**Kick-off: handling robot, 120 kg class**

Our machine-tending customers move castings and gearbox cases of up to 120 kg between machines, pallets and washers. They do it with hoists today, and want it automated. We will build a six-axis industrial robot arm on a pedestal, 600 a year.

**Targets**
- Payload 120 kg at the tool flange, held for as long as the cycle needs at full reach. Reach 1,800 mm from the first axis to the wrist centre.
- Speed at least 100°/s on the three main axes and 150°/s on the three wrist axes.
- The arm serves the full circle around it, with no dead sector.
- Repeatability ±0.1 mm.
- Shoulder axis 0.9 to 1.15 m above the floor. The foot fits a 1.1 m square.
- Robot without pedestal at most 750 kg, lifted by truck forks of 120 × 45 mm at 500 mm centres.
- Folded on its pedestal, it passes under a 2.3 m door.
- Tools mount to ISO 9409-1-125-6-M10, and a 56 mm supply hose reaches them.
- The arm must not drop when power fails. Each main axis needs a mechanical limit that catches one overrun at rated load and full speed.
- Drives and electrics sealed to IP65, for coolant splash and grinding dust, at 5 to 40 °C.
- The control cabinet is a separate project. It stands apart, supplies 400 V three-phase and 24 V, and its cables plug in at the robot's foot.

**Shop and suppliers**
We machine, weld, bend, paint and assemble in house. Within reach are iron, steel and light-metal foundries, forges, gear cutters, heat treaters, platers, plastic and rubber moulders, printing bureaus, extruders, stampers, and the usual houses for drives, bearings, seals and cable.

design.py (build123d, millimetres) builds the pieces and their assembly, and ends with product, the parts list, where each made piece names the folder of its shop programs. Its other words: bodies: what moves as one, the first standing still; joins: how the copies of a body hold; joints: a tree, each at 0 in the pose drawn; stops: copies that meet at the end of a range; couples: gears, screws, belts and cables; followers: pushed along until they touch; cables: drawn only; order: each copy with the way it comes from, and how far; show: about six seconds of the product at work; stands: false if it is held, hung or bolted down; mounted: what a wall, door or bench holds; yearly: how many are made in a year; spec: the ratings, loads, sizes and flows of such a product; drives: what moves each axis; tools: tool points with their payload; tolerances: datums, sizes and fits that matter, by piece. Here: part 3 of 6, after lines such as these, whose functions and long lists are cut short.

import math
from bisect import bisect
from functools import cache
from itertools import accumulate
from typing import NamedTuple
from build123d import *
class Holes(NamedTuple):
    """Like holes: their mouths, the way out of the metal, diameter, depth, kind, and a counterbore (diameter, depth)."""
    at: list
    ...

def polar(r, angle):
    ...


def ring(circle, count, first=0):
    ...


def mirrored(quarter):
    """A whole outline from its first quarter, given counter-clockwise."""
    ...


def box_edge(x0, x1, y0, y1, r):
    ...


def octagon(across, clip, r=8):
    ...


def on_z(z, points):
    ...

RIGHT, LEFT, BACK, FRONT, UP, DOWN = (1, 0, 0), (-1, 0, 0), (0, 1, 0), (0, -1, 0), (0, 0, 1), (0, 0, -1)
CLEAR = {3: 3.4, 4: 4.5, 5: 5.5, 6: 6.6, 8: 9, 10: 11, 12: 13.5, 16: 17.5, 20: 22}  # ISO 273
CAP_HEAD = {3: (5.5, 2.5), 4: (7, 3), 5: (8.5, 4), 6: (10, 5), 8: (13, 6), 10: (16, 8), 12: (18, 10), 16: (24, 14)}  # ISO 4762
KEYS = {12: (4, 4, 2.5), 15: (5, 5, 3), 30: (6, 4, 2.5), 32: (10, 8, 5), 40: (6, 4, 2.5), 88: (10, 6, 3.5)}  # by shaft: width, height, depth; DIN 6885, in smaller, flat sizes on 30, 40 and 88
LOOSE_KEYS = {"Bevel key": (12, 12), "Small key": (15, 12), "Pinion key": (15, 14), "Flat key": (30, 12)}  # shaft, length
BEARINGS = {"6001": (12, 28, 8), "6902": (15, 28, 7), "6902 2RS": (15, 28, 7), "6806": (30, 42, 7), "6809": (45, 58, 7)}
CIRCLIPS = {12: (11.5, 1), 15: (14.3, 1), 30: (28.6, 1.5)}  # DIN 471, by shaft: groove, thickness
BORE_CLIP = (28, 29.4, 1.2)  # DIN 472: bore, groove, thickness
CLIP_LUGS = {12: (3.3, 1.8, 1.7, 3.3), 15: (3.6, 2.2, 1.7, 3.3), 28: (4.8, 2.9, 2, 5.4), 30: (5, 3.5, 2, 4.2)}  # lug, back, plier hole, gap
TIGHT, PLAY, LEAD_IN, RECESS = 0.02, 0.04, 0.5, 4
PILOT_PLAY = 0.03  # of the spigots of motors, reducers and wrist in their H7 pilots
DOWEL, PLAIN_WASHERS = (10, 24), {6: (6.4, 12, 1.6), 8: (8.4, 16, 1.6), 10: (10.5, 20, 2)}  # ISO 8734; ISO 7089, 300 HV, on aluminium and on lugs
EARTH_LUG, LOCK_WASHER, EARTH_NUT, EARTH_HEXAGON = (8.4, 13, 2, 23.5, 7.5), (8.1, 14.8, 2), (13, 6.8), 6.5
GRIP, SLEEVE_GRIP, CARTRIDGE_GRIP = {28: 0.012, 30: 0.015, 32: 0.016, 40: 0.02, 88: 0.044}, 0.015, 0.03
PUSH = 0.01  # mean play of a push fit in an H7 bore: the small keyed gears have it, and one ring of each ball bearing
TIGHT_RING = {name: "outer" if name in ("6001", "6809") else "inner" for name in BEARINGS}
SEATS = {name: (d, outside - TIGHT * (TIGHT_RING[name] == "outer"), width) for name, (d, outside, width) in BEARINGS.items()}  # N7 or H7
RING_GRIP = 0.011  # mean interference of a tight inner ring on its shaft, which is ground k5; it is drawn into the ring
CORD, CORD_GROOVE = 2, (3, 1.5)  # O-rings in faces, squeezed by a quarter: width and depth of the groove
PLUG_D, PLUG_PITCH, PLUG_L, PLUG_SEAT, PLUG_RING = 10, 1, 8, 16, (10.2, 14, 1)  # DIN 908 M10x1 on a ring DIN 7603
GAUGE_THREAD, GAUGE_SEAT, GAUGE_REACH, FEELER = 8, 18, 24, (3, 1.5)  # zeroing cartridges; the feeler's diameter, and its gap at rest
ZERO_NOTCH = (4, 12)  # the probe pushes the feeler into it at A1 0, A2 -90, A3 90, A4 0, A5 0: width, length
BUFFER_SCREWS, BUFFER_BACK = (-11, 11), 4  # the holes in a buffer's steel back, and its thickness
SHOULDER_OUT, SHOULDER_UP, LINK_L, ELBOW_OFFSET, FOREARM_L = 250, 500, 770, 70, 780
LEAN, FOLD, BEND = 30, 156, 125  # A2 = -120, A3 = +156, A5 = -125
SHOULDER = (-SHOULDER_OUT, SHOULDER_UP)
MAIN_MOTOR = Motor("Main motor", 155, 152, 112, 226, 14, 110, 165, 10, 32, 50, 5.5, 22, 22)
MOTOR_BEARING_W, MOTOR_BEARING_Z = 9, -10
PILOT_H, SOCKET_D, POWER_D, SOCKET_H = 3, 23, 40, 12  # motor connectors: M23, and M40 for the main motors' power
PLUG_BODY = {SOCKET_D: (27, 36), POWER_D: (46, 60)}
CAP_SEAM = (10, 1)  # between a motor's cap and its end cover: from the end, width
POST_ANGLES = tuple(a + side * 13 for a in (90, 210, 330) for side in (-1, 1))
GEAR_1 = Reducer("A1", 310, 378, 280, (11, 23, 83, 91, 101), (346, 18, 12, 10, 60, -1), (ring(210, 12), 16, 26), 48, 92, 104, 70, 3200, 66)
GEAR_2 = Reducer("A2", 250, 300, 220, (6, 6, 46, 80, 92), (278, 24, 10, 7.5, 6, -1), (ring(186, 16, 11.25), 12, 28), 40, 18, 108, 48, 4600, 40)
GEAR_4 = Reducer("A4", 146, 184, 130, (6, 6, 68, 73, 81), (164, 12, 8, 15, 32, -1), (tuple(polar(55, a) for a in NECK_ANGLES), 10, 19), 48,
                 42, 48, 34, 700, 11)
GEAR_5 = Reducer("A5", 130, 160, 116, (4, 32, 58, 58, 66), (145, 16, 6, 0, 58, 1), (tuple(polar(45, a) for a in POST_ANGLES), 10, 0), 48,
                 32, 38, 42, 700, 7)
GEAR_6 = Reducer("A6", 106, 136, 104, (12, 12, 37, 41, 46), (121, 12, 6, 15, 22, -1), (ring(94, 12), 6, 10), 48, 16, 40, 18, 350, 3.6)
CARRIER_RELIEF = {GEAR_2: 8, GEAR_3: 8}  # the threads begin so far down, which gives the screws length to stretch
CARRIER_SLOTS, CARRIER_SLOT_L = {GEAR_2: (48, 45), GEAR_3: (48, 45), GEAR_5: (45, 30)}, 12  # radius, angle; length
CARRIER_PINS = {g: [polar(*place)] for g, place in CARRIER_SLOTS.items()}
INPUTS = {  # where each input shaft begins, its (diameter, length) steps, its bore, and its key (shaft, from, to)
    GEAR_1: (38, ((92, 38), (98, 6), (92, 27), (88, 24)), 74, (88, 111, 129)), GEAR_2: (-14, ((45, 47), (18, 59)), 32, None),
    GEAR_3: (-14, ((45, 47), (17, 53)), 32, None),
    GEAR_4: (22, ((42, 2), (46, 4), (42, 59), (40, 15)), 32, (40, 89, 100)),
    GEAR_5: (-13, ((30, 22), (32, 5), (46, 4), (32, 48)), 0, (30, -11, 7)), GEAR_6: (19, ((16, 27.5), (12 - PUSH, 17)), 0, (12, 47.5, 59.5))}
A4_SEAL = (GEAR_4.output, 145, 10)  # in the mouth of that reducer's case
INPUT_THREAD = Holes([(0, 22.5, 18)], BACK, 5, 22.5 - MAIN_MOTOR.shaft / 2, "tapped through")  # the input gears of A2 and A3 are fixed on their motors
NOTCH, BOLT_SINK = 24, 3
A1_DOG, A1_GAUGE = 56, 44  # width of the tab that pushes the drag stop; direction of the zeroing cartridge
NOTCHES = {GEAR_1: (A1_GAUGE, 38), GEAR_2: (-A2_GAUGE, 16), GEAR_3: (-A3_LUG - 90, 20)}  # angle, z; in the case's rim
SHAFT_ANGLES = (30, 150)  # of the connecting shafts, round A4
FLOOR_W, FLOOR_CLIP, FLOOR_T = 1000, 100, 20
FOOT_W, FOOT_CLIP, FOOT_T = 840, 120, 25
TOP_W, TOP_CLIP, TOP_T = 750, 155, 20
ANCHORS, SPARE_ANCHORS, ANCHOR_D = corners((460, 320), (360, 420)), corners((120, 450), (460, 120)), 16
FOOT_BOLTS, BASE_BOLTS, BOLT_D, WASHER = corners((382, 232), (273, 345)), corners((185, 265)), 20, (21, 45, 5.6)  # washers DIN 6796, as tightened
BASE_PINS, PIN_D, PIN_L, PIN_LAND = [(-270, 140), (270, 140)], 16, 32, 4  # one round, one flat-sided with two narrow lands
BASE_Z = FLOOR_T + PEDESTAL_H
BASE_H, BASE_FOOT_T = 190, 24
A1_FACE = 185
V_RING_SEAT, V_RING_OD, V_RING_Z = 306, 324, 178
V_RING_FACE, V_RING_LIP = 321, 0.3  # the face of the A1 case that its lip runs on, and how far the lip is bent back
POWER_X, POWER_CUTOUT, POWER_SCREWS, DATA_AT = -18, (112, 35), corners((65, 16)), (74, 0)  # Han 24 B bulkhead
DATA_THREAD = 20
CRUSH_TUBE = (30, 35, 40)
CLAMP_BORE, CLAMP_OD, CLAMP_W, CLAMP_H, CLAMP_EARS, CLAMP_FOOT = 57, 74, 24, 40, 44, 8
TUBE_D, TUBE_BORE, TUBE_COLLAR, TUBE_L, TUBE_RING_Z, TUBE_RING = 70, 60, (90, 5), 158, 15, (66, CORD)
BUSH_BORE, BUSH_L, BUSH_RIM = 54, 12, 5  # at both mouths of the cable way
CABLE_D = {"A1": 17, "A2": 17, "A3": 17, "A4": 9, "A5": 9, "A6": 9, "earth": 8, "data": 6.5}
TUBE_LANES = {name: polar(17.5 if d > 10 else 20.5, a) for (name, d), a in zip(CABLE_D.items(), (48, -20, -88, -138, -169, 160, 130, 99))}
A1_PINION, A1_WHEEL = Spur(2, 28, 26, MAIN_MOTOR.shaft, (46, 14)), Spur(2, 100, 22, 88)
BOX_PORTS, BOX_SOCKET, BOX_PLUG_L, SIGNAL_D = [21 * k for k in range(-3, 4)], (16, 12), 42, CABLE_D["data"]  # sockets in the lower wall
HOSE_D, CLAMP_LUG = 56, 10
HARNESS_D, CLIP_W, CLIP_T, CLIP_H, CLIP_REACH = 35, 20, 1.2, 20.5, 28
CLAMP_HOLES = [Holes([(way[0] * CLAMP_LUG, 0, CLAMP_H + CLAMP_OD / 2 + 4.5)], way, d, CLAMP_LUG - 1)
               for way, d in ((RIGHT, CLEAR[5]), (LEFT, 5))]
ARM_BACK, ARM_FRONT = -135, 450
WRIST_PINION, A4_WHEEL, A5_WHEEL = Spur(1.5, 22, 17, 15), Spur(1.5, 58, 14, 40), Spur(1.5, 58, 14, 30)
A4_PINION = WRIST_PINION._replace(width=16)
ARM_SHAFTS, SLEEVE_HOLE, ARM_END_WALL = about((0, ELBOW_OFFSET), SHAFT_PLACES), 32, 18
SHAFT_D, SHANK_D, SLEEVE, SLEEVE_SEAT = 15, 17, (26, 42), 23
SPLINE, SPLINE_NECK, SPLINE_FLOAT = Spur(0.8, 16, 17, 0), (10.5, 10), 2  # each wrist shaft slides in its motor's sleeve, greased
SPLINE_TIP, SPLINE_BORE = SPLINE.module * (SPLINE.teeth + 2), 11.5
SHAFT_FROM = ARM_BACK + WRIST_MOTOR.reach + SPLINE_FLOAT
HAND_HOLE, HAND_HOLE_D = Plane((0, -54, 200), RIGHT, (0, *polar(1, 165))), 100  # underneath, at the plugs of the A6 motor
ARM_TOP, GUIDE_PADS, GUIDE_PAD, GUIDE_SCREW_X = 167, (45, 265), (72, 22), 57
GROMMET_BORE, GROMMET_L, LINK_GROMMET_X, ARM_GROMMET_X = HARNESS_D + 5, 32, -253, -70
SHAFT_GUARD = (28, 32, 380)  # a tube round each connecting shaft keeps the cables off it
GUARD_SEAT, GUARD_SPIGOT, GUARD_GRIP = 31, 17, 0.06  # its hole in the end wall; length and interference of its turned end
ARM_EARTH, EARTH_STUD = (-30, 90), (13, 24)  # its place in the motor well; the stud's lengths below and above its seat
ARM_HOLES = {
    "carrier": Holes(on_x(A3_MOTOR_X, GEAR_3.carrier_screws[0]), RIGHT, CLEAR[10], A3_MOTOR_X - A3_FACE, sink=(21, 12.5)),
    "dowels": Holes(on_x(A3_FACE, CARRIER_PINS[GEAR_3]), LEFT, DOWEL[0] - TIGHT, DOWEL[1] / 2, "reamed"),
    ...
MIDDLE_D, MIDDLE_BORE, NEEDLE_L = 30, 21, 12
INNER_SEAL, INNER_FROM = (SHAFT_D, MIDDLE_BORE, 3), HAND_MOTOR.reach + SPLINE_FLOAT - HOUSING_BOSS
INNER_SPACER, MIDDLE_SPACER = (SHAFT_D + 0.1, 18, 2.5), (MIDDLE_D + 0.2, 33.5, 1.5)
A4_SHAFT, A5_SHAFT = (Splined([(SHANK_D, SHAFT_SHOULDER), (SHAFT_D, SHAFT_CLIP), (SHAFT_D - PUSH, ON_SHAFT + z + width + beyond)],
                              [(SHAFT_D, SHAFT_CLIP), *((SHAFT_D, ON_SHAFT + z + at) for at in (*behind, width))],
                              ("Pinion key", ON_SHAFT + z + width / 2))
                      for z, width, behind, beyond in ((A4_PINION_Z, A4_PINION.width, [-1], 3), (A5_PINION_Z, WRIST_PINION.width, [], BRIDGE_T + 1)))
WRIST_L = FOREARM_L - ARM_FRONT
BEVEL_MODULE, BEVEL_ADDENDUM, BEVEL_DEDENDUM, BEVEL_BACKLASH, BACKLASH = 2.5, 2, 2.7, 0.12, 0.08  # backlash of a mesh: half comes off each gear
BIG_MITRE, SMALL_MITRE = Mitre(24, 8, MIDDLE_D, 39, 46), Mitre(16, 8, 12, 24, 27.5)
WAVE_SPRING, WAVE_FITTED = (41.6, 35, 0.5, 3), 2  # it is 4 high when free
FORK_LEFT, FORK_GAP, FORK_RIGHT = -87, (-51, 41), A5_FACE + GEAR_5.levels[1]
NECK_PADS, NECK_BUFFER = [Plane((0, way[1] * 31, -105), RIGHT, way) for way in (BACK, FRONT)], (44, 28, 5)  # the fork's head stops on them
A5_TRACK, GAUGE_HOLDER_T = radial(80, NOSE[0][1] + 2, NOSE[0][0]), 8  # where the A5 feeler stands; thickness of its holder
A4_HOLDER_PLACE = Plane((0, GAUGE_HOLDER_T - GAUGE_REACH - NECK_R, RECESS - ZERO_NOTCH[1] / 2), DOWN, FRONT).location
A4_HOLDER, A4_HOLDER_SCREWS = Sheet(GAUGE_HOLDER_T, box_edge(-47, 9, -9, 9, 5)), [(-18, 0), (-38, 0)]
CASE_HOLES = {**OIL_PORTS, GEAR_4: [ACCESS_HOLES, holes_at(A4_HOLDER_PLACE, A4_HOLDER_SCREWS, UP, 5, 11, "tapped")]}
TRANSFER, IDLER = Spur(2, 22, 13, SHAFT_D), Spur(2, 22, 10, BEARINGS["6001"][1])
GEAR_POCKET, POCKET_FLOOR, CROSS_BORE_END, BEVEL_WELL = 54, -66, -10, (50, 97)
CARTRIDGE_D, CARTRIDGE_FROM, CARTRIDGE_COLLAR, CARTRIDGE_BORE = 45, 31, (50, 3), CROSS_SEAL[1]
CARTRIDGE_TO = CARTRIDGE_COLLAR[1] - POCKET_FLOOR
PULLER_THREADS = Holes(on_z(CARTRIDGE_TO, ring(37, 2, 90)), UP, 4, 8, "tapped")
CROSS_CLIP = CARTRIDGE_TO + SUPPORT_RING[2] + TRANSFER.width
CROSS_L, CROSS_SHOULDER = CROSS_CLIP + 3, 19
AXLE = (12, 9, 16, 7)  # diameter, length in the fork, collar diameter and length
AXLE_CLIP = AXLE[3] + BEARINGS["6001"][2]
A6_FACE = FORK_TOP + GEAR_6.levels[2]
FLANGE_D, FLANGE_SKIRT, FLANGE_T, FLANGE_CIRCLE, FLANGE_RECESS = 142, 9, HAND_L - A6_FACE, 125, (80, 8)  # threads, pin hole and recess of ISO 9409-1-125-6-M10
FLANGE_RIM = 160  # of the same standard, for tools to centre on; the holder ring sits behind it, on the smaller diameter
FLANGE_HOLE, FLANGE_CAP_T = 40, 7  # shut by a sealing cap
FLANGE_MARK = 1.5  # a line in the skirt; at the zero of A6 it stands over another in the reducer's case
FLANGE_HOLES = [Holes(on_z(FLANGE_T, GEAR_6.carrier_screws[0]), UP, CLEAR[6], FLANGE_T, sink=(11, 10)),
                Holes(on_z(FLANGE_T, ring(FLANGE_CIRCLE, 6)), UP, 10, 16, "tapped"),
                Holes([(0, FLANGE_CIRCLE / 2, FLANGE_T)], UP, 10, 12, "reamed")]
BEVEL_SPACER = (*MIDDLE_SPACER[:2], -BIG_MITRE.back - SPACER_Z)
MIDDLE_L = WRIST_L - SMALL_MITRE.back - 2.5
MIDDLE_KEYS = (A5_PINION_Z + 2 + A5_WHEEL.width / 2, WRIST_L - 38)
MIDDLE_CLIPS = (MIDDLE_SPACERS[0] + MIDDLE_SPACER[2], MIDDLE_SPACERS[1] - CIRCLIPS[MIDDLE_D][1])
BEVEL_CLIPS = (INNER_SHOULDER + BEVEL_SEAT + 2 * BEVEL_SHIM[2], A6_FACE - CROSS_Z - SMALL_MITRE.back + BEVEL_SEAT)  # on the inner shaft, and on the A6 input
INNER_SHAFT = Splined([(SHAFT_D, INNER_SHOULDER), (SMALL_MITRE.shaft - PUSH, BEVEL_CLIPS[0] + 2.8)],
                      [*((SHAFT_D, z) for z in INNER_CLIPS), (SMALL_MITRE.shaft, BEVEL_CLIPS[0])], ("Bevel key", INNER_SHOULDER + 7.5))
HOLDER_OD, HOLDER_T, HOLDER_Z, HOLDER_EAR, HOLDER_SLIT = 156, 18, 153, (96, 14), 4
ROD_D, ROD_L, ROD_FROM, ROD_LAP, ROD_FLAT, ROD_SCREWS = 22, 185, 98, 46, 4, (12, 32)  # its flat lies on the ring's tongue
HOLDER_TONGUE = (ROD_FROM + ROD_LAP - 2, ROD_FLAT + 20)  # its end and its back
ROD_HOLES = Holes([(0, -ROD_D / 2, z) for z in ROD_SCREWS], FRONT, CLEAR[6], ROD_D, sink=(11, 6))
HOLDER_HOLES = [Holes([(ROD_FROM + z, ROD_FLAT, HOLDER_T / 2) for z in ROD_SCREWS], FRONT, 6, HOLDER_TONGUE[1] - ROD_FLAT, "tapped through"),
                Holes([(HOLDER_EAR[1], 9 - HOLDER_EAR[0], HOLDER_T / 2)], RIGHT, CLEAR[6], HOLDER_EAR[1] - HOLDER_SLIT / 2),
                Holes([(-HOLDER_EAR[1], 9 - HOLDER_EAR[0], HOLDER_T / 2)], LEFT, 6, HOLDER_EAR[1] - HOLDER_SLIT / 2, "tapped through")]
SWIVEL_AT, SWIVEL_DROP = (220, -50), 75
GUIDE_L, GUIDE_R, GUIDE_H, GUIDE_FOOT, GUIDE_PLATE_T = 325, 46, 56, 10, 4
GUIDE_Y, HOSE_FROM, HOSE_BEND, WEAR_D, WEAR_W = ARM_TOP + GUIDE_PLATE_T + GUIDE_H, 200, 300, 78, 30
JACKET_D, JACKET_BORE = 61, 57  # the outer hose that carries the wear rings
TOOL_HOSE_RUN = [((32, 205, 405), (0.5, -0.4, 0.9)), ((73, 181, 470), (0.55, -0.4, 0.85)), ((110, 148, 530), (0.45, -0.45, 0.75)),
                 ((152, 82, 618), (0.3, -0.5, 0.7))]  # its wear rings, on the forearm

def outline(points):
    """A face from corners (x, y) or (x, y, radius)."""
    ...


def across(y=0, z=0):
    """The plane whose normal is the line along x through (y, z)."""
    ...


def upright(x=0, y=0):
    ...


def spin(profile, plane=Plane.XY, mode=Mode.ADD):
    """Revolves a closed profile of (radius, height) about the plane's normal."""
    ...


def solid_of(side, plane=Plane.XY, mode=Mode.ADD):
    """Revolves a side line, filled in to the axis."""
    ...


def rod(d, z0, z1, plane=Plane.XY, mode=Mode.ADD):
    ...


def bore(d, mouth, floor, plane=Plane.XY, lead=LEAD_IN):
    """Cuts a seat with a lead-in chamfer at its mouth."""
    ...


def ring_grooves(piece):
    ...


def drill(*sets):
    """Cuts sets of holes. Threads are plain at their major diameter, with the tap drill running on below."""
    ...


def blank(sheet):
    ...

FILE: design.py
def holder_outline():
    with BuildSketch() as plan:
        Circle(HOLDER_OD / 2)
        add([outline(box_edge(0, HOLDER_TONGUE[0], ROD_FLAT, HOLDER_TONGUE[1], 3)),
             outline(box_edge(-HOLDER_EAR[1], HOLDER_EAR[1], -HOLDER_EAR[0], 0, 3))])
        fillet([v for v in plan.vertices() if abs(Vector(v).length - HOLDER_OD / 2) < 0.01], 7)
    return plan.sketch.face()


def make_holder_ring():
    with BuildPart() as holder:
        extrude(holder_outline(), HOLDER_T, dir=UP)
        bore(FLANGE_D, HOLDER_T, 0)
        extrude(outline(box_edge(-HOLDER_SLIT / 2, HOLDER_SLIT / 2, -HOLDER_EAR[0], 0, 0)), HOLDER_T, mode=Mode.SUBTRACT)
        drill(*HOLDER_HOLES)
    return holder.part


# ---- Turned pieces

def stepped(z, *steps, lead=LEAD_IN):
    """The side of a turned piece from z up through (diameter, length) steps, chamfered at both ends."""
    side = []
    for d, length in steps:
        side += [(d / 2, z), (d / 2, z := z + length)]
    (r0, z0), (r1, z1) = side[0], side[-1]
    return [(r0 - lead, z0), (r0, z0 + lead), *side[1:-1], (r1, z1 - lead), (r1 - lead, z1)]


TUBE_SIDE = stepped(0, (TUBE_COLLAR[0] - 0.2, TUBE_COLLAR[1]), (TUBE_D - PLAY, TUBE_L - TUBE_COLLAR[1]), lead=1)
TUBE_GROOVE = (TUBE_D - 1.6 * TUBE_RING[1], TUBE_RING_Z - 1.5, TUBE_RING_Z + 1.5)
FLANGE_SIDE = stepped(-FLANGE_SKIRT, (FLANGE_D, HOLDER_T), (FLANGE_RIM, FLANGE_SKIRT + FLANGE_T - HOLDER_T), lead=1)
FLANGE_UNDERSIDE = [(GEAR_6.body + 2, -FLANGE_SKIRT, -RECESS), (GEAR_6.output, -RECESS, 0)]
CARTRIDGE_SIDE = stepped(CARTRIDGE_FROM, (CARTRIDGE_D - PUSH, -FORK_GAP[0] - CARTRIDGE_FROM),
                         (CARTRIDGE_D + CARTRIDGE_GRIP, FORK_GAP[0] - POCKET_FLOOR), CARTRIDGE_COLLAR)
AXLE_SIDE = stepped(-AXLE[1], (AXLE[0] + TIGHT, AXLE[1]), AXLE[2:], (AXLE[0] - PUSH, POCKET_FLOOR - FORK_LEFT - AXLE[3] - 1))
SPLINE_SIDE = [(SPLINE_TIP / 2 - 1, 0), (SPLINE_TIP / 2, 1), (SPLINE_TIP / 2, SPLINE.width), (SPLINE_NECK[0] / 2, SPLINE.width),
               (SPLINE_NECK[0] / 2, SPLINE.width + SPLINE_NECK[1])]
SPLINE_END = SPLINE_SIDE[-1][1]
ROD_SIDE = stepped(0, (ROD_D, ROD_L), lead=1)
GUARD_SIDE = stepped(0, (GUARD_SEAT + GUARD_GRIP, GUARD_SPIGOT), (SHAFT_GUARD[1], SHAFT_GUARD[2] - GUARD_SPIGOT))


def groove(d, z0, z1):
    spin(box_edge(d / 2, d / 2 + 3, z0, z1, 0), mode=Mode.SUBTRACT)


def clip_groove(shaft, z):
    d, t = CIRCLIPS[shaft]
    return d, z - 0.05, z + t + 0.05


def bore_clip_groove(z):
    return BORE_CLIP[1], z - BORE_CLIP[2] - 0.1, z


def key_seats(key, *heights):
    """Closed keyways toward +x, about the given heights."""
    d, length = LOOSE_KEYS[key]
    width, _, depth = KEYS[d]
    with BuildSketch(Plane.YZ.offset(d / 2 - depth)) as seats:
        with Locations(*((0, z) for z in heights)):
            SlotOverall(length, width, rotation=90)
    extrude(seats.sketch, depth + 1, dir=RIGHT, mode=Mode.SUBTRACT)


def keyway_top(shaft):
    _, height, depth = KEYS[shaft]
    return shaft / 2 + height - depth + 0.3


def keyway(shaft):
    return outline(box_edge(0, keyway_top(shaft), -KEYS[shaft][0] / 2, KEYS[shaft][0] / 2, 0))


def keyed_bore(shaft, z0, z1, shrunk=True):
    """A shrink fit on the larger shafts, or a push fit H7, with its keyway toward +x."""
    bore(shaft - shrunk * GRIP.get(shaft, 0), z1, z0)
    bore(shaft - shrunk * GRIP.get(shaft, 0), z0, z1)
    if shaft in KEYS:
        extrude(Pos(0, 0, z0) * keyway(shaft), z1 - z0, mode=Mode.SUBTRACT)


def make_cable_tube():
    with BuildPart() as tube:
        solid_of(TUBE_SIDE)
        bore(TUBE_BORE, 0, TUBE_L, lead=1.5)
        bore(TUBE_BORE, TUBE_L, 0, lead=1.5)
        groove(*TUBE_GROOVE)
    return tube.part


def make_tool_flange():
    with BuildPart() as flange:
        solid_of(FLANGE_SIDE)
        for seat in FLANGE_UNDERSIDE:
            bore(*seat)
        bore(FLANGE_RECESS[0], FLANGE_T, FLANGE_T - FLANGE_RECESS[1])
        bore(FLANGE_HOLE, 0, FLANGE_T)
        rod(FLANGE_MARK, -FLANGE_SKIRT, -RECESS, upright(0, -FLANGE_D / 2), Mode.SUBTRACT)
        ring_grooves("Tool flange")
        drill(*FLANGE_HOLES)
    return flange.part


def make_cartridge():
    """It is pressed in by its collar, and drawn out by two threads once the gear is slid off its key."""
    _, outside, width = SEATS["6902"]
    with BuildPart() as cartridge:
        solid_of(CARTRIDGE_SIDE)
        rod(CARTRIDGE_BORE, CARTRIDGE_FROM, CARTRIDGE_TO, mode=Mode.SUBTRACT)
        bore(outside, CARTRIDGE_FROM, CARTRIDGE_FROM + width)
        bore(outside, CARTRIDGE_TO, CARTRIDGE_TO - width)
        drill(PULLER_THREADS)
    return cartridge.part


def make_idler_axle():
    with BuildPart() as axle:
        solid_of(AXLE_SIDE)
        groove(*clip_groove(AXLE[0], AXLE_CLIP))
    return axle.part


def make_holder_rod():
    with BuildPart() as holder:
        solid_of(ROD_SIDE)
        extrude(outline(box_edge(-ROD_D, ROD_D, ROD_FLAT, ROD_D, 0)), ROD_LAP, mode=Mode.SUBTRACT)
        drill(ROD_HOLES)
    return holder.part


def splined_side(shaft):
    starts = [SPLINE_END, *(end for _, end in shaft.steps)]
    return SPLINE_SIDE + stepped(SPLINE_END, *((d, end - start) for (d, end), start in zip(shaft.steps, starts)))


def splined_shaft(sizes):
    with BuildPart() as shaft:
        solid_of(splined_side(sizes))
        with BuildSketch():
            Circle(SPLINE_TIP)
            add(spur_outline(SPLINE, tip_room=0.2), mode=Mode.SUBTRACT)
        extrude(amount=SPLINE.width, mode=Mode.SUBTRACT)
        for clip in sizes.clips:
            groove(*clip_groove(*clip))
        key_seats(*sizes.key)
    return shaft.part


def make_connecting_shaft():
    return splined_shaft(A4_SHAFT)


def make_a5_connecting_shaft():
    return splined_shaft(A5_SHAFT)


def make_inner_shaft():
    return splined_shaft(INNER_SHAFT)


def make_bevel_spacer():
    return make_washer(*BEVEL_SPACER)


def make_shaft_guard():
    """It comes in by the wrist's opening, and its turned end is pressed into the forearm's end wall."""
    with BuildPart() as guard:
        solid_of(GUARD_SIDE)
        rod(SHAFT_GUARD[0], 0, SHAFT_GUARD[2], mode=Mode.SUBTRACT)
    return guard.part


def make_crush_tube():
    return make_washer(*CRUSH_TUBE)


def make_middle_spacer():
    return make_washer(*MIDDLE_SPACER)


def make_inner_spacer():
    return make_washer(*INNER_SPACER)


def make_middle_shaft():
    with BuildPart() as shaft:
        solid_of(stepped(0, (MIDDLE_D, MIDDLE_L)))
        rod(MIDDLE_BORE - 1, 0, MIDDLE_L, mode=Mode.SUBTRACT)
        bore(MIDDLE_BORE - TIGHT, MIDDLE_L, MIDDLE_L - NEEDLE_L - INNER_SEAL[2])
        for z in MIDDLE_CLIPS:
            groove(*clip_groove(MIDDLE_D, z))
        key_seats("Flat key", *MIDDLE_KEYS)
    return shaft.part


def make_coupling_sleeve():
    """It is shrunk onto the motor's keyed shaft as far as its splines."""
    with BuildPart() as sleeve:
        solid_of(stepped(0, SLEEVE))
        bore(SHAFT_D - SLEEVE_GRIP, 0, SLEEVE_SEAT)
        bore(SPLINE_BORE, SLEEVE[1], 0, lead=1)
        with BuildSketch():
            add([spur_outline(SPLINE, 0, 0.2), keyway(SHAFT_D)])
        extrude(amount=SLEEVE[1], mode=Mode.SUBTRACT)
    return sleeve.part


# ---- Gears, each with a tooth and its keyway toward +x

def half_tooth(module, teeth, r, backlash):
    """Half the angle that a 20 degree involute tooth fills at radius r, in radians."""
    pitch, pressure = module * teeth / 2, math.radians(20)
    roll = math.acos(min(pitch * math.cos(pressure) / r, 1))
    return (math.pi * module - backlash) / (4 * pitch) + math.tan(pressure) - pressure - math.tan(roll) + roll


def spur_outline(gear, backlash=BACKLASH, tip_room=0):
    pitch, step = gear.module * gear.teeth / 2, 360 / gear.teeth
    root, tip = pitch - 1.25 * gear.module, pitch + gear.module + tip_room
    flank = [(r, math.degrees(half_tooth(gear.module, gear.teeth, r, backlash))) for r in (pitch - 0.9 * gear.module, pitch, tip)]
    foot = (root, flank[0][1] + math.degrees(0.15 * gear.module / root))
    edges = []
    for k in range(gear.teeth):
        a, b = ([polar(r, k * step + side * half) for r, half in (foot, *flank)] for side in (-1, 1))
        edges += [Edge.make_line(a[0], a[1]), Edge.make_three_point_arc(*a[1:]), Edge.make_line(a[3], b[3]),
                  Edge.make_three_point_arc(*b[:0:-1]),
                  Edge.make_line(b[1], b[0]), Edge.make_line(b[0], polar(root, (k + 1) * step - foot[1]))]
    return Face(Wire(edges))


def spur(gear):
    with BuildPart() as wheel:
        extrude(spur_outline(gear), gear.width, dir=UP)
        if gear.hub[1]:
            rod(gear.hub[0], gear.width, gear.width + gear.hub[1])
        keyed_bore(gear.shaft, 0, gear.width + gear.hub[1])
    return wheel.part


def make_a1_pinion():
    return spur(A1_PINION)


def make_a1_wheel():
    return spur(A1_WHEEL)


def make_wrist_pinion():
    return spur(WRIST_PINION)


def make_a4_pinion():
    return spur(A4_PINION)


def make_a4_wheel():
    return spur(A4_WHEEL)


def make_a5_wheel():
    return spur(A5_WHEEL)


def make_transfer_gear():
    return spur(TRANSFER)


def make_idler_gear():
    return spur(IDLER)


def cone_point(gear, height, share=1):
    """(radius, z) of a point so far above the pitch cone at the heel, moved toward the apex to that share."""
    pitch = BEVEL_MODULE * gear.teeth / 2
    return share * (pitch + height / math.sqrt(2)), share * (height / math.sqrt(2) - pitch)


def toe_share(gear):
    return 1 - gear.face / (BEVEL_MODULE * gear.teeth / math.sqrt(2))


def mitre_side(gear):
    """The blank from its hub to its toe: back cone, tip cone and front face."""
    root, tip, toe = cone_point(gear, -BEVEL_DEDENDUM - 1), cone_point(gear, BEVEL_ADDENDUM), cone_point(gear, BEVEL_ADDENDUM,
        toe_share(gear))
    return [(gear.hub / 2, -gear.back), (gear.hub / 2, root[1]), root, tip, toe]


def mitre_flank(gear, side=1):
    """The heel's arc of one flank, for a gap that lies toward +x (Tredgold's tooth form)."""
    teeth, points = gear.teeth * math.sqrt(2), []
    pitch = BEVEL_MODULE * teeth / 2
    for r in (pitch - BEVEL_ADDENDUM - 0.15, pitch, pitch + BEVEL_ADDENDUM + 0.6):
        half = math.pi / teeth - half_tooth(BEVEL_MODULE, teeth, r, BEVEL_BACKLASH)
        x, z = cone_point(gear, r * math.cos(half) - pitch)
        points.append((x, side * r * math.sin(half), z))
    return Edge.make_three_point_arc(*points)


def mitre_gap(gear):
    """Flank, rounded root and flank."""
    a, b, (x, z) = mitre_flank(gear), mitre_flank(gear, -1), cone_point(gear, -BEVEL_DEDENDUM)
    return a, Edge.make_three_point_arc(a @ 0, (x, 0, z), b @ 0), b


def mitre_teeth(gear):
    a, root, b = mitre_gap(gear)
    heel = Wire([a, root, b, Edge.make_line(a @ 1, b @ 1)])
    gap = Solid.make_loft([heel.scale(share, about=(0, 0, 0)) for share in (0.5, 1.1)], ruled=True)
    add([Rot(0, 0, (k + 0.5) * 360 / gear.teeth) * gap for k in range(gear.teeth)], mode=Mode.SUBTRACT)


def mitre(gear):
    with BuildPart() as wheel:
        solid_of(mitre_side(gear))
        keyed_bore(gear.shaft, -gear.back, mitre_side(gear)[-1][1])
        mitre_teeth(gear)
    return wheel.part


def make_large_bevel():
    return mitre(BIG_MITRE)


def make_small_bevel():
    return mitre(SMALL_MITRE)


CROSS_SIDE = [*stepped(-CROSS_L, (SHAFT_D - PUSH, CROSS_L - CARTRIDGE_TO), (SHAFT_D, 1))[:4], (SHAFT_D / 2, -CARTRIDGE_FROM),
              *mitre_side(SMALL_MITRE._replace(hub=CROSS_SHOULDER, back=CARTRIDGE_FROM))]
CROSS_KEY = TRANSFER.width / 2 - CROSS_CLIP


def make_cross_shaft():
    with BuildPart() as shaft:
        solid_of(CROSS_SIDE)
        mitre_teeth(SMALL_MITRE)
        groove(*clip_groove(SHAFT_D, -CROSS_CLIP - 1))
        key_seats("Small key", CROSS_KEY)
    return shaft.part


# ---- Bought: servomotors. z = 0 is the flange's face, the shaft points up

def motor_levels(m):
    """Heights of the front bearing, the winding's two ends, the rear bearing, the brake and the resolver."""
    return -m.flange, -m.flange - 8, 22 - m.body, -m.body + 4, -m.body - 0.45 * (m.length - m.body), 6 - m.length


def sockets(m):
    """Power and resolver socket: thread and place."""
    if m.end_sockets:
        return [(SOCKET_D, Pos(side * 18, 0, -m.length) * Rot(180, 0, 0)) for side in (1, -1)]
    power = (POWER_D, 17, 24) if m is MAIN_MOTOR else (SOCKET_D, m.cap / 5, 18)
    return [(d, Pos(x, m.cap / 2, z - m.length) * Rot(-90, 0, 0)) for d, x, z in (power, (SOCKET_D, -m.cap / 5, 18))]


def motor_housing(m):
    front, winding, _, rear, _, resolver = motor_levels(m)
    half, notch = m.frame / 2, m.circle / math.sqrt(8) - m.screw
    with BuildPart() as housing:
        extrude(outline(octagon(m.frame, m.frame * 0.115, 3)), -m.flange)
        extrude(outline(mirrored([(half, notch, 3), (notch, notch, m.screw / 2), (notch, half, 3)])), -m.body)
        extrude(outline(octagon(m.cap, 17, 6)), -m.length)
        chamfer(housing.edges().group_by(Axis.Z)[0], 3)
        rod(m.pilot - PILOT_PLAY, 0, PILOT_H)
        with BuildSketch(Plane.XY.offset(CAP_SEAM[0] - m.length)):
            Rectangle(m.frame, m.frame)
            add(outline(octagon(m.cap - CAP_SEAM[1], 17, 6)), mode=Mode.SUBTRACT)
        extrude(amount=CAP_SEAM[1], mode=Mode.SUBTRACT)
        for d, place in sockets(m):
            rod(d, -1, SOCKET_H, Plane(place))
        seat, stator, cap = m.shaft + 5, 0.42 * m.frame, 0.43 * m.cap
        solid_of([(m.shaft / 2 + 0.1, PILOT_H), (m.shaft / 2 + 0.1, -1), (seat, -1), (seat, front), (stator, front), (stator, rear + 10),
                  (seat, rear + 10), (seat, rear),
                  (cap, rear), (cap, resolver - 2)], mode=Mode.SUBTRACT)
        drill(Holes(on_z(0, ring(m.circle, 4, 45)), UP, CLEAR[m.screw], m.flange))
    return housing.part


def hollow(inside, outside, z0, z1, round=0):
    with BuildPart() as part:
        spin(box_edge(inside / 2, outside / 2, z0, z1, round))
    return part.part


def motor_stator(m):
    _, top, bottom, *_ = motor_levels(m)
    with BuildPart() as stator:
        spin(box_edge(0.25 * m.frame, 0.42 * m.frame, bottom + 8, top - 8, 0))
        spin(box_edge(0.27 * m.frame, 0.39 * m.frame, bottom - 5, top + 5, 4))
    return stator.part


def shaft_key(d, z0, z1):
    width, height, depth = KEYS[d]
    extrude(Pos(0, 0, z0) * outline(box_edge(d / 2 - depth, d / 2 - depth + height, -width / 2, width / 2, 0)), z1 - z0)


def motor_rotor(m):
    _, top, bottom, rear, _, resolver = motor_levels(m)
    with BuildPart() as rotor:
        solid_of(stepped(resolver, (m.shaft, m.reach - resolver)))
        rod(m.shaft + 5, rear + MOTOR_BEARING_W + PLAY, MOTOR_BEARING_Z - PLAY)  # its shoulders lie between the bearings
        rod(0.5 * m.frame - 1.6, bottom + 8, top - 8)
        rod(m.shaft + 12, resolver + 2, resolver + 12)
        shaft_key(m.shaft, PILOT_H + 5, m.reach - 2)
    return rotor.part


def motor_brake(m):
    *_, rear, brake, _ = motor_levels(m)
    with BuildPart() as part:
        spin(box_edge(m.shaft / 2 + 0.5, 0.43 * m.cap, brake, rear, 0))
        spin(box_edge(0.3 * m.cap, 0.44 * m.cap, brake + 5, brake + 7, 0), mode=Mode.SUBTRACT)
    return part.part


def motor_resolver(m):
    return hollow(m.shaft + 13, 0.86 * m.cap, motor_levels(m)[5], motor_levels(m)[5] + 14, 1)


def race_ring(inside, outside, width):
    """A rolling bearing as one piece: two rings and the row of balls between them."""
    r0, r1 = inside / 2, outside / 2
    with BuildPart() as part:
        spin(box_edge(r0, r1, 0, width, 0))
        for z in (-0.7 * width, 0.7 * width):
            spin(box_edge(r0 + 0.3 * (r1 - r0), r1 - 0.3 * (r1 - r0), z, z + width, 0), mode=Mode.SUBTRACT)
    return part.part


@cache
def motor_parts(m):
    """Each part of a motor: its shape, and its places in the motor."""
    front, _, _, rear, _, _ = motor_levels(m)
    whole = {"housing": motor_housing, "stator": motor_stator, "rotor": motor_rotor, "brake": motor_brake, "resolver": motor_resolver}
    return {**{name: (make(m), [Location()]) for name, make in whole.items()},
            "bearing": (race_ring(m.shaft + 0.06, 2 * m.shaft + 10, MOTOR_BEARING_W), [Pos(0, 0, MOTOR_BEARING_Z), Pos(0, 0, rear)])}


# ---- Bought: cycloidal reducers. Their gear teeth and the discs' wobble are left out

def reducer_levels(g):
    """Where the output plate ends, the thickness of a disc, where the rear plate begins and ends, and a main bearing's width."""
    end = g.levels[3]
    plate, disc = max(round(0.42 * end), g.levels[0] + round(0.17 * end)), round(0.16 * end)
    return plate, disc, plate + 2 * disc, end, round(0.12 * end)


def crank_places(g):
    return ring(g.sun + g.planet, 3, 30)


def zero_notch(g):
    (angle, z), (width, length) = NOTCHES[g], ZERO_NOTCH
    rod(width, z - length / 2, z + length / 2, upright(*polar(g.flange / 2, angle)), Mode.SUBTRACT)


def reducer_case(g):
    r, (start, flange_from, flange_to, end, _), (circle, count, size, first, seat, side) = g.body / 2, g.levels, g.case_screws
    plate, _, rear, _, width = reducer_levels(g)
    with BuildPart() as case:
        rod(g.body - PILOT_PLAY, start, end)
        solid_of(stepped(flange_from, (g.flange, flange_to - flange_from), lead=1))
        solid_of([(g.output / 2 + 0.2, start), (g.output / 2 + 0.2, plate - width), (0.94 * r, plate - width), (0.94 * r, plate),
                  (0.9 * r, plate), (0.9 * r, rear),
                  (0.94 * r, rear), (0.94 * r, end)] if g.output < 0.92 * g.body else
                 [(0.94 * r, start), (0.94 * r, plate), (0.9 * r, plate), (0.9 * r, rear), (0.94 * r, rear), (0.94 * r, end)],
                 mode=Mode.SUBTRACT)
        with BuildSketch(Plane.XY.offset(plate)):
            with PolarLocations(0.9 * r, g.pins):
                Circle(0.028 * r)
        extrude(amount=rear - plate)
        mouth, way = (flange_to, UP) if side > 0 else (flange_from, DOWN)
        drill(Holes(on_z(mouth, ring(circle, count, first)), way, CLEAR[size], flange_to - flange_from,
                    sink=(CAP_HEAD[size][0] + 1, abs(seat - mouth))), *CASE_HOLES.get(g, []))
        if g is GEAR_1:
            spin(box_edge(r - 1, V_RING_FACE / 2, start, flange_from + 1, 0))
            with BuildSketch(Plane.XY.offset(flange_from)):
                with PolarLocations(circle / 2 + NOTCH / 2, count, first):
                    RectangleRounded(2 * NOTCH, NOTCH, NOTCH / 2 - 1)
            extrude(amount=seat - flange_from, mode=Mode.SUBTRACT)
            with BuildSketch(Plane.XY.offset(start)):  # the tab that pushes the drag stop
                add(outline(box_edge(-A1_DOG / 2, A1_DOG / 2, 1 - g.flange / 2, -r, 1)))
                with Locations((0, -circle / 2)):
                    Circle(CAP_HEAD[size][0] / 2 + 1, mode=Mode.SUBTRACT)
            extrude(amount=flange_from - start + 2)
        if g in (GEAR_2, GEAR_5):  # where the case is the output, a cap shuts the planets in
            room, top = max(g.sun / 2 + g.planet + 1, 0.87 * r), g.levels[4] + 0.5
            spin([(room, end - 2), (0.97 * r, end - 2), (0.97 * r, end), (room + 2, end), (room + 2, top + 2), (0, top + 2), (0, top),
                  (room, top)])
        if g is GEAR_5:
            drill(Holes(on_z(top + 2, [tuple(Vector(at).rotate(Axis.Z, BEND))[:2] for at in g.carrier_screws[0]]), UP,
                        CAP_HEAD[g.carrier_screws[1]][0] + 1, 2))
        if g in NOTCHES:
            zero_notch(g)
        if g is GEAR_4:
            bore(A4_SEAL[1], start, start + A4_SEAL[2])
            rod(g.output + 4, start, plate, mode=Mode.SUBTRACT)
            with BuildSketch(Plane(A4_HOLDER_PLACE)):
                add(blank(A4_HOLDER))
                offset(amount=0.5)
            extrude(amount=GAUGE_HOLDER_T, mode=Mode.SUBTRACT)
        if g is GEAR_6:
            rod(FLANGE_MARK, flange_from, flange_from + FLANGE_SKIRT, upright(0, g.flange / 2), Mode.SUBTRACT)
    return case.part


def carrier_threads(g):
    places, size, depth = g.carrier_screws
    return Holes(on_z(0, places if depth else ()), DOWN, size, depth, "blind", (CLEAR[size], CARRIER_RELIEF.get(g, 0)))


def reducer_carrier(g):
    r, (places, size, depth) = g.body / 2, g.carrier_screws
    plate, _, rear, end, width = reducer_levels(g)
    neck = min((g.output - PILOT_PLAY) / 2, 0.92 * r)
    with BuildPart() as carrier:
        solid_of(stepped(0, (g.output - PILOT_PLAY, g.levels[0] - 1), lead=0.4))
        solid_of([(neck, 1), (neck, plate - width), (0.8 * r, plate - width), (0.8 * r, plate)])
        solid_of([(0.8 * r, rear), (0.8 * r, rear + width), (0.86 * r, rear + width), (0.86 * r, end)])
        with BuildSketch(Plane.XY.offset(plate)):
            with Locations(*(polar(0.69 * r, a) for a in POST_ANGLES)):
                Circle(0.1 * r)
        extrude(amount=rear - plate)
        drill(Holes([(0, 0, 0)], DOWN, g.bore, end), Holes(on_z(end, crank_places(g)), UP, round(0.18 * r), end - plate + 3, "blind"),
              carrier_threads(g) if depth else Holes(on_z(end, places), UP, CLEAR[size], end, sink=(CAP_HEAD[size][0] + 1, BOLT_SINK)))
        if g in CARRIER_SLOTS:
            with BuildSketch(), Locations(*CARRIER_PINS[g]):
                SlotOverall(CARRIER_SLOT_L, DOWEL[0] + TIGHT, rotation=CARRIER_SLOTS[g][1])
            extrude(amount=DOWEL[1] / 2 + 2, mode=Mode.SUBTRACT)
        z, steps, *_ = INPUTS[g]
        for d, length in steps:
            rod(d + 0.1, z - 0.1, (z := z + length) + 0.1, mode=Mode.SUBTRACT)
    return carrier.part


def reducer_disc(g):
    r, lobes = g.body / 2, g.pins - 1
    wave = lambda k: polar(r * (0.85 + 0.017 * math.sin(k * math.pi / 2)), 90 * k / lobes)
    with BuildPart() as disc:
        with BuildSketch():
            add(Face(Wire([Edge.make_three_point_arc(wave(k), wave(k + 1), wave(k + 2)) for k in range(0, 4 * lobes, 2)])))
            Circle(max(g.bore, g.sun) / 2 + 1, mode=Mode.SUBTRACT)
            with Locations(*crank_places(g)):
                Circle(0.13 * r, mode=Mode.SUBTRACT)
            with Locations(*(polar(0.69 * r, a) for a in POST_ANGLES)):
                Circle(0.12 * r, mode=Mode.SUBTRACT)
        extrude(amount=reducer_levels(g)[1] - 0.3)
    return disc.part


def reducer_crank(g):
    """A crankshaft with its planet gear."""
    plate, _, rear, end, _ = reducer_levels(g)
    journal = round(0.09 * g.body)
    with BuildPart() as crank:
        solid_of(stepped(plate - 3, (journal, 3), (0.13 * g.body, rear - plate), (journal, end - rear + 1),
                         (g.planet - 0.4, g.levels[4] - end - 1)))
    return crank.part


def reducer_input(g):
    start, steps, hole, keyed = INPUTS[g]
    with BuildPart() as shaft:
        solid_of(stepped(start, *steps))
        if hole == MAIN_MOTOR.shaft and not keyed:
            keyed_bore(hole, start, start + MAIN_MOTOR.reach - 7, shrunk=False)
            drill(INPUT_THREAD)
        elif hole:
            rod(hole, start, start + sum(length for _, length in steps), mode=Mode.SUBTRACT)
        if keyed:
            shaft_key(*keyed)
        if g is GEAR_6:
            groove(*clip_groove(SMALL_MITRE.shaft, BEVEL_CLIPS[1]))
    return shaft.part


@cache
def reducer_parts(g):
    plate, disc, rear, _, width = reducer_levels(g)
    return {"case": (reducer_case(g), [Location()]), "carrier": (reducer_carrier(g), [Location()]),
            "input": (reducer_input(g), [Location()]),
            "disc": (reducer_disc(g), [Pos(0, 0, plate), Pos(0, 0, rear) * Rot(0, 180, 0)]),
            "crank": (reducer_crank(g), [Pos(*at) for at in crank_places(g)]),
            "bearing": (race_ring(0.8 * g.body, 0.94 * g.body - 0.1, width), [Pos(0, 0, plate - width), Pos(0, 0, rear)])}


# ---- Bought: standard parts

def hexagon(flats, z0, z1, mode=Mode.ADD):
    extrude(Pos(0, 0, z0) * outline(list(ring(flats / math.cos(math.pi / 6), 6))), z1 - z0, mode=mode)


@cache
def make_screw(d, length):
    """ISO 4762, or the hexagon bolt ISO 4017 in the size that holds the robot down."""
    with BuildPart() as screw:
        solid_of([(d / 2 - d / 16, -length), (d / 2, d / 16 - length), (d / 2, 0)])
        if d == BOLT_D:
            hexagon(1.5 * d, 0, 0.625 * d)
        else:
            head, socket = CAP_HEAD[d]
            solid_of([(head / 2, 0), (head / 2, 0.9 * d), (head / 2 - d / 10, d)])
            hexagon(socket, 0.45 * d, d, Mode.SUBTRACT)
    return screw.part


@cache
def make_washer(inside, outside, t):
    return hollow(inside, outside, 0, t)


@cache
def make_anchor():
    """What stands above the concrete: stud, washer and nut."""
    with BuildPart() as anchor:
        solid_of(stepped(0, (ANCHOR_D, FLOOR_T), (30, 3), (ANCHOR_D, 22)))
        hexagon(24, FLOOR_T + 3, FLOOR_T + 16)
    return anchor.part


@cache
def make_dowel(d, length):
    with BuildPart() as pin:
        solid_of(stepped(0, (d, length), lead=d / 10))
    return pin.part


def make_sword_pin():
    """Its upper half bears along y only, so the pitch of the two base pins need not match."""
    r = PIN_D / 2
    with BuildPart() as pin:
        add(make_dowel(PIN_D, PIN_L))
        with BuildSketch(Plane.XY.offset(PIN_L / 2)):
            Circle(r + 1)
            add(outline(mirrored([(r - 2, 1), (PIN_LAND / 2, r - 0.3), (PIN_LAND / 2, r + 2)])), mode=Mode.SUBTRACT)
        extrude(amount=PIN_L / 2, mode=Mode.SUBTRACT)
    return pin.part


@cache
def make_key(name):
    shaft, length = LOOSE_KEYS[name]
    width, height, _ = KEYS[shaft]
    with BuildPart() as key:
        with BuildSketch(Plane.YZ):
            SlotOverall(length, width, rotation=90)
        extrude(amount=height)
    return key.part

@cache
def make_bearing_ring(name, outer):
    """The row of balls is drawn with the outer ring, and runs in the inner ring's groove."""
    d, outside, width = BEARINGS[name]
    part, ball = d + 0.32 * (outside - d), 0.15 * (outside - d)
    hole, rim = (d - RING_GRIP, outside - PUSH) if TIGHT_RING[name] == "inner" else (d, outside)
    with BuildPart() as race:
        spin(box_edge(*((part / 2 + PLAY, rim / 2) if outer else (hole / 2, part / 2)), 0, width, 0))
        for z in (-1, width - 0.3) if outer else ():
            spin(box_edge(part / 2, (outside - part + d) / 2, z, z + 1.3, 0), mode=Mode.SUBTRACT)
        with Locations((0, 0, width / 2)):
            Torus((d + outside) / 4, ball - PLAY if outer else ball, mode=Mode.ADD if outer else Mode.SUBTRACT)
    return race.part


def make_needle_bearing():
    return hollow(SHAFT_D + PLAY, MIDDLE_BORE, 0, NEEDLE_L, 0.4)


def circlip(size, groove_d, t, out):
    """It lies on its groove's floor and thins toward its two lugs; out is 1 on a shaft and -1 in a bore."""
    (lug, back, eye, gap), r = CLIP_LUGS[size], groove_d / 2
    beside_gap = gap / 2 + eye
    with BuildPart() as clip:
        with BuildSketch(mode=Mode.PRIVATE) as lugs:
            Circle(max(r, r + out * lug))
            Circle(min(r, r + out * lug), mode=Mode.SUBTRACT)
            Rectangle(size, gap + 4 * eye, align=(Align.MAX, Align.CENTER), mode=Mode.INTERSECT)
        with BuildSketch():
            rims = [(0, r), (0.2 * out * back, r + 0.8 * out * back)]
            for (x, radius), mode in zip(rims[::-out], (Mode.ADD, Mode.SUBTRACT)):
                with Locations((x, 0)):
                    Circle(radius, mode=mode)
            add(lugs.sketch)
            Rectangle(size, gap, align=(Align.MAX, Align.CENTER), mode=Mode.SUBTRACT)
            with Locations(*((-math.sqrt((r + out * lug / 2) ** 2 - beside_gap ** 2), side * beside_gap) for side in (1, -1))):
                Circle(eye / 2, mode=Mode.SUBTRACT)
        extrude(amount=out * t)
    return clip.part


@cache
def make_circlip(shaft):
    return circlip(shaft, *CIRCLIPS[shaft], 1)


def make_bore_circlip():
    return circlip(*BORE_CLIP, -1)


def make_wave_spring():
    """It is drawn two tenths into the shoulder that it presses on."""
    outside, inside, t, waves = WAVE_SPRING
    rise = WAVE_FITTED + 0.2 - t
    with BuildPart() as spring:
        with BuildLine(mode=Mode.PRIVATE) as rims:
            for d in (inside, outside):
                Spline([(*polar(d / 2, a), rise * math.sin(math.radians(a * waves / 2)) ** 2) for a in range(0, 360, 15)], periodic=True)
        extrude(Face.make_surface_from_curves(*rims.edges()), t, dir=UP)
    return spring.part


@cache
def make_lip_seal(d, outside, width):
    """DIN 3760: the open side faces the oil, at +z."""
    r, h = d / 2, (outside - d) / 2
    shape = [(0.93, 0), (1, 0.1), (1, 1), (0.76, 1), (0.72, 0.28), (0.42, 0.28), (0.42, 0.9), (0.25, 0.95), (0, 0.72), (0.22, 0.28),
             (0.22, 0)]
    with BuildPart() as seal:
        spin([(r + a * h, b * width) for a, b in shape])
    return seal.part


def make_o_ring(d):
    with BuildPart() as seal:
        Torus((d + CORD) / 2, CORD / 2)
    return seal.part


def make_v_ring():
    r, out, top = V_RING_SEAT / 2 - 3, V_RING_OD / 2, BASE_H - V_RING_Z  # its bore is stretched by the seat
    lip, face = V_RING_FACE / 2 - 2, A1_FACE + GEAR_1.levels[0] - V_RING_Z + V_RING_LIP
    with BuildPart() as seal:
        spin([(r, 0), (out, 0, 3), (out, top - 3, 2), (out - 6, top), (lip, face - 1), (lip, face), (lip - 2, face), (r, top)])
    return seal.part


def make_sealing_cap():
    with BuildPart() as cap:
        solid_of(stepped(0, (FLANGE_HOLE + 0.3, FLANGE_CAP_T)))
        rod(FLANGE_HOLE - 5, 0, FLANGE_CAP_T - 2, mode=Mode.SUBTRACT)
    return cap.part


def make_stopper():
    """It shuts the hand hole, 3 % over its size."""
    r = 1.03 * HAND_HOLE_D / 2
    with BuildPart() as stopper:
        solid_of([(r - 3, -14), (r, -11), (r, 2), (r + 5, 2), (r + 5, 5, 2)])
        rod(2 * r - 12, -14, 1, mode=Mode.SUBTRACT)
    return stopper.part


def make_grommet(hole):
    """It sits in a cored hole, 3 % over its size, and leads the harness with its rounded nose."""
    r, nose = 1.03 * hole / 2, GROMMET_BORE / 2
    with BuildPart() as grommet:
        spin([(r - 6, 0), (r, 0, 1), (r, GROMMET_L - 12, 4), (nose + 4, GROMMET_L, 2), (nose, GROMMET_L), (nose, GROMMET_L - 8, 6),
              (r - 6, 12, 6)])
    return grommet.part


@cache
def make_oil_plug():
    with BuildPart() as plug:
        solid_of(stepped(-PLUG_L, (PLUG_D, PLUG_L), (14, 3)))
        hexagon(5, -2, 3, Mode.SUBTRACT)
    return plug.part


@cache
def make_magnetic_plug():
    with BuildPart() as plug:
        solid_of(stepped(-PLUG_L, (PLUG_D, PLUG_L), (15, 12)))
        hexagon(6, 6, 12, Mode.SUBTRACT)
    return plug.part


def make_breather():
    with BuildPart() as breather:
        solid_of(stepped(-8, (8, 8), (15, 10), (24, 16), (12, 12), lead=1))
        rod(3, -8, 4, mode=Mode.SUBTRACT)  # up to the seat that its knob screws the needle onto
    return breather.part


@cache
def make_gauge():
    """A zeroing cartridge under its cap, with the feeler drawn back by its spring."""
    with BuildPart() as gauge:
        solid_of(stepped(FEELER[1] - GAUGE_REACH, (FEELER[0], GAUGE_REACH - FEELER[1] - 8), (GAUGE_THREAD, 8), (15, 5), lead=1))
        hexagon(5, 1, 5, Mode.SUBTRACT)
    return gauge.part


@cache
def make_buffer(size, screws=BUFFER_SCREWS):
    length, width, t = size
    with BuildPart() as buffer:
        with BuildSketch():
            RectangleRounded(length, width, 3)
        extrude(amount=t)
        fillet(buffer.edges().group_by(Axis.Z)[-1], 1.5)
        if screws:
            drill(Holes([(u, 0, t) for u in screws], UP, CLEAR[5], t, sink=(9.5, t - BUFFER_BACK)))
    return buffer.part


def make_wrist_buffer():
    with BuildPart() as buffer:
        with BuildSketch():
            RectangleRounded(*NECK_BUFFER[:2], 4)
        extrude(amount=NECK_BUFFER[2])
    return buffer.part


@cache
def make_plug(d):
    """A cable plug, from the root of its socket."""
    nut, length = PLUG_BODY[d]
    with BuildPart() as plug:
        solid_of(stepped(0, (nut, SOCKET_H + 4), (nut - 4, length - SOCKET_H - 4), lead=1))
        rod(d, 0, SOCKET_H, mode=Mode.SUBTRACT)
    return plug.part


def make_data_socket():
    with BuildPart() as socket:
        solid_of(stepped(-10, (DATA_THREAD, 10), (SOCKET_D, 21)))
        hexagon(SOCKET_D + 2, 0, 4)
        rod(SOCKET_D - 6, 8, 21, mode=Mode.SUBTRACT)
    return socket.part


def make_earth_stud(length=EARTH_STUD[0]):
    with BuildPart() as stud:
        solid_of(stepped(-length, (8, length + EARTH_STUD[1])))
        hexagon(EARTH_NUT[0], 0, EARTH_HEXAGON)
    return stud.part


def make_earth_lug():
    """Its cable leaves toward +x."""
    hole, width, t, reach, barrel = EARTH_LUG
    with BuildPart() as lug:
        with BuildSketch():
            SlotCenterPoint((width / 4, 0), (0, 0), width)
            Circle(hole / 2, mode=Mode.SUBTRACT)
        extrude(amount=t)
        rod(barrel, width - t, reach, across(0, barrel / 2 + 0.1))
        rod(barrel - t, width + 1, reach, across(0, barrel / 2 + 0.1), Mode.SUBTRACT)
    return lug.part


def make_earth_nut():
    with BuildPart() as nut:
        hexagon(EARTH_NUT[0], 0, EARTH_NUT[1])
        rod(8, 0, EARTH_NUT[1], mode=Mode.SUBTRACT)
    return nut.part


def make_harness_clip():
    """Its screw stands on the origin, and the harness runs along y."""
    with BuildPart() as clip:
        with BuildSketch(Plane.XZ):
            add(outline(box_edge(-CLIP_W / 2, CLIP_REACH, 0, 2 * CLIP_T, 0)))
            with Locations((CLIP_REACH, CLIP_H)):
                Circle(CLIP_H)
                Circle(CLIP_H - CLIP_T, mode=Mode.SUBTRACT)
        extrude(amount=CLIP_W / 2, both=True)
        drill(Holes([(0, 0, 2 * CLIP_T)], UP, 8.4, 2 * CLIP_T))
    return clip.part


def make_clip_liner():
    with BuildPart() as liner:
        spin(box_edge(HARNESS_D / 2, CLIP_H - CLIP_T, -CLIP_W / 2 - 1, CLIP_W / 2 + 1, 0.5), Plane((CLIP_REACH, 0, CLIP_H), RIGHT, BACK))
    return liner.part


def make_power_socket():
    length, width = POWER_CUTOUT
    with BuildPart() as socket:
        for grow_x, grow_y, height in ((28, 10, 4), (7, 8, 29), (-2, -2, -20)):
            with BuildSketch():
                RectangleRounded(length + grow_x, width + grow_y, 4)
            extrude(amount=height)
        with BuildSketch(Plane.XY.offset(29)):
            RectangleRounded(length, width, 2)
        extrude(amount=-16, mode=Mode.SUBTRACT)
        drill(Holes(on_z(4, POWER_SCREWS), UP, CLEAR[4], 4))
    return socket.part


def make_cable_star():
    """It fills a hose clamp and grips each cable of the harness."""
    with BuildPart() as star:
        solid_of(stepped(-CLAMP_W / 2, (CLAMP_BORE + 1, CLAMP_W), lead=1))
        drill(*(Holes([(*at, CLAMP_W / 2)], UP, CABLE_D[name], CLAMP_W) for name, at in TUBE_LANES.items()))
    return star.part


def make_bush(hole):
    """A rounded mouth for the harness to turn in."""
    r = hole / 2 + 0.05
    with BuildPart() as bush:
        spin([(BUSH_BORE / 2, -BUSH_L, 2), (r, -BUSH_L), (r, 0), (r + 4, 0), (r + 4, BUSH_RIM, 1), (BUSH_BORE / 2, BUSH_RIM, BUSH_RIM)])
    return bush.part


@cache
def make_box_socket():
    """An M12 panel socket; its leads end in the plug for the board, which passes the thread end-on."""
    with BuildPart() as socket:
        solid_of(stepped(-BOX_SOCKET[1], BOX_SOCKET))
        hexagon(17, 0, 4)
        rod(12, -4, 4, mode=Mode.SUBTRACT)
    return socket.part


@cache
def make_box_plug():
    with BuildPart() as plug:
        solid_of(stepped(-3.5, (12, 7.5), (15, 14), (13, BOX_PLUG_L - 18)))
    return plug.part


@cache
def make_hose_clamp():
    """Its foot stands on z = 0, the hose runs along y."""
    hose = Plane.XZ.shift_origin((0, 0, CLAMP_H))
    with BuildPart() as clamp:
        with BuildSketch():
            RectangleRounded(2 * CLAMP_EARS + 13, CLAMP_W, 4)
        extrude(amount=CLAMP_FOOT)
        with BuildSketch():
            Rectangle(CLAMP_BORE, CLAMP_W - 4)
        extrude(amount=CLAMP_H)
        solid_of([(CLAMP_OD / 2, -CLAMP_W / 2 + 1, 3), (CLAMP_OD / 2, CLAMP_W / 2 - 1, 3)], hose)
        with Locations((0, 0, CLAMP_H + CLAMP_OD / 2)):
            Box(2 * CLAMP_LUG, 14, 20)
            Box(2, CLAMP_W, 22, mode=Mode.SUBTRACT)
        rod(CLAMP_BORE, -CLAMP_W, CLAMP_W, hose, Mode.SUBTRACT)
        drill(Holes(on_z(CLAMP_FOOT, ring(2 * CLAMP_EARS, 2)), UP, CLEAR[6], CLAMP_FOOT), *CLAMP_HOLES)
    return clamp.part


@cache
def make_wear_ring():
    with BuildPart() as wear:
        spin([(JACKET_D / 2, -WEAR_W / 2), (WEAR_D / 2, -WEAR_W / 2, 8), (WEAR_D / 2, WEAR_W / 2, 8), (JACKET_D / 2, WEAR_W / 2)])
        drill(*(Holes([(way[0] * WEAR_D / 2, 0, 0)], way, 8, 4, "blind") for way in (RIGHT, LEFT)))
    return wear.part


def make_hose_cap():
    """The end piece of the tool hose, which the clamp grips, with its blind cap."""
    with BuildPart() as cap:
        solid_of([(CLAMP_BORE / 2, -CLAMP_W / 2), (CLAMP_BORE / 2, CLAMP_W / 2 - 1), (31.5, CLAMP_W / 2 - 1), (31.5, 14), (34, 14),
                  (34, 30, 3), (29, 30), (29, 44, 5)])
        rod(HOSE_D - 6, -CLAMP_W / 2, 40, mode=Mode.SUBTRACT)
    return cap.part


def make_hose_guide():
    """The tube that draws the supply hose back."""
    axis, r = upright(0, GUIDE_H), GUIDE_R
    with BuildPart() as guide:
        solid_of([(r + 6, 0), (r + 6, 12), (r - 4, 40), (r, 70), (r, GUIDE_L - 70), (r - 4, GUIDE_L - 40), (r + 6, GUIDE_L - 12),
                  (r + 6, GUIDE_L)], axis)
        for z in GUIDE_PADS:
            foot, collar = GUIDE_SCREW_X + 8, r + 3
            side = [(foot, 0), (foot, GUIDE_FOOT), (collar, GUIDE_FOOT), (collar, GUIDE_H + collar, 10)]
            extrude(Pos(0, 0, z) * outline(side + [(-x, *rest) for x, *rest in reversed(side)]), 12, both=True)
        for x, half, top in ((0, 9, r + 5), (-36, 4, r - 9), (36, 4, r - 9)):
            extrude(Pos(x, GUIDE_H, GUIDE_PADS[0]) * outline(box_edge(-half, half, 0, top, 3)), GUIDE_PADS[1] - GUIDE_PADS[0])
        for z in (70, 155, 240):
            rod(14, -11, 11, across(GUIDE_H + r + 6, z))
        solid_of([(r, 0), (HOSE_D / 2 + 5, 35), (JACKET_D / 2, HOSE_FROM), (JACKET_D / 2, HOSE_FROM + 30), (HOSE_D / 2 + 5, GUIDE_L - 35),
                  (r, GUIDE_L)], axis, Mode.SUBTRACT)
        drill(Holes([(x, GUIDE_FOOT, z) for x, _, z in ARM_HOLES["guide"].at], BACK, CLEAR[6], GUIDE_FOOT))
    return guide.part


def make_tool_hose():
    """The outer hose, in which the supply hose slides."""
    start = Vector(0, GUIDE_Y, HOSE_FROM)
    with BuildPart() as hose:
        with BuildLine() as way:
            last = Line(start, (0, GUIDE_Y, HOSE_BEND))
            for at, along in TOOL_HOSE_RUN:
                straight = Line(*(Vector(at) + Vector(along).normalized() * side * (WEAR_W / 2 + 1) for side in (-1, 1)))
                Spline(last @ 1, straight @ 0, tangents=(last % 1, straight % 0))
                last = straight
        with BuildSketch(Plane(start)):
            Circle(JACKET_D / 2)
            Circle(JACKET_BORE / 2, mode=Mode.SUBTRACT)
        sweep(path=way.wire())
    return hose.part


def make_hose_swivel():
    """The ball clamp at the hose's end, with the eye that grips the rod, which is the x axis."""
    axis = upright(0, SWIVEL_AT[1])
    with BuildPart() as swivel:
        solid_of([(39, -SWIVEL_DROP, 3), (39, 10 - SWIVEL_DROP, 3), (33, 14 - SWIVEL_DROP), (33, -50), (38, -46, 3), (38, 12, 6), (28, 17),
                  (28, 30, 2)], axis)
        extrude(Plane.YZ * outline(box_edge(-30, 20, -20, 20, 8)), 42, both=True)
        rod(ROD_D, -50, 50, across(), Mode.SUBTRACT)
        solid_of([(CLAMP_BORE / 2, -SWIVEL_DROP), (CLAMP_BORE / 2, 0), (22, 0), (22, 30)], axis, Mode.SUBTRACT)
        drill(Holes([(0, 20, 0)], BACK, 8, 20, "blind"))
    return swivel.part


@cache
def make_set_screw(d, length):
    with BuildPart() as screw:
        solid_of(stepped(-length, (d, length)))
        hexagon(d / 2, -0.4 * length, 0, Mode.SUBTRACT)
    return screw.part


# ---- Where everything stands

TO_RIGHT, TO_LEFT, FLIP, up, turned = Rot(0, 90, 0), Rot(0, -90, 0), Rot(180, 0, 0), lambda z: Pos(0, 0, z), lambda a: Rot(0, 0, a)
FOOT, TOP, BASE = up(FLOOR_T), up(BASE_Z - TOP_T), up(BASE_Z)
TRUNK = FOOT * up(FOOT_T)
A2_AXIS = BASE * Pos(0, *SHOULDER)
LINK = A2_AXIS * Rot(-LEAN, 0, 0)
ARM = LINK * up(LINK_L) * Rot(FOLD, 0, 0)
HOUSING = ARM * Pos(0, ELBOW_OFFSET, ARM_FRONT)
WRIST = HOUSING * up(WRIST_L)
FORK = WRIST * Rot(-BEND, 0, 0)
FLANGE = FORK * up(A6_FACE)


def meshed(angle, driver, driven, toward):
    """The angle of a spur gear that lies in that direction from its mate."""
    return toward + 180 - (angle - toward) * driver.teeth / driven.teeth + 180 / driven.teeth


A1_PINION_TURN = meshed(0, A1_WHEEL, A1_PINION, 90)
SHAFT_TURNS = [math.remainder(meshed(0, A4_WHEEL, WRIST_PINION, a), 360 / WRIST_PINION.teeth) for a in SHAFT_ANGLES]
A5_BEVEL_TURN, CROSS_TURN = 180 / BIG_MITRE.teeth, BEND + 180 / SMALL_MITRE.teeth
A6_BEVEL_TURN = CROSS_TURN + 180 / SMALL_MITRE.teeth
SHAFTS = [ARM * Pos(*at, SHAFT_FROM) * turned(a) for at, a in zip(ARM_SHAFTS, SHAFT_TURNS)]
INNER = HOUSING * up(INNER_FROM)
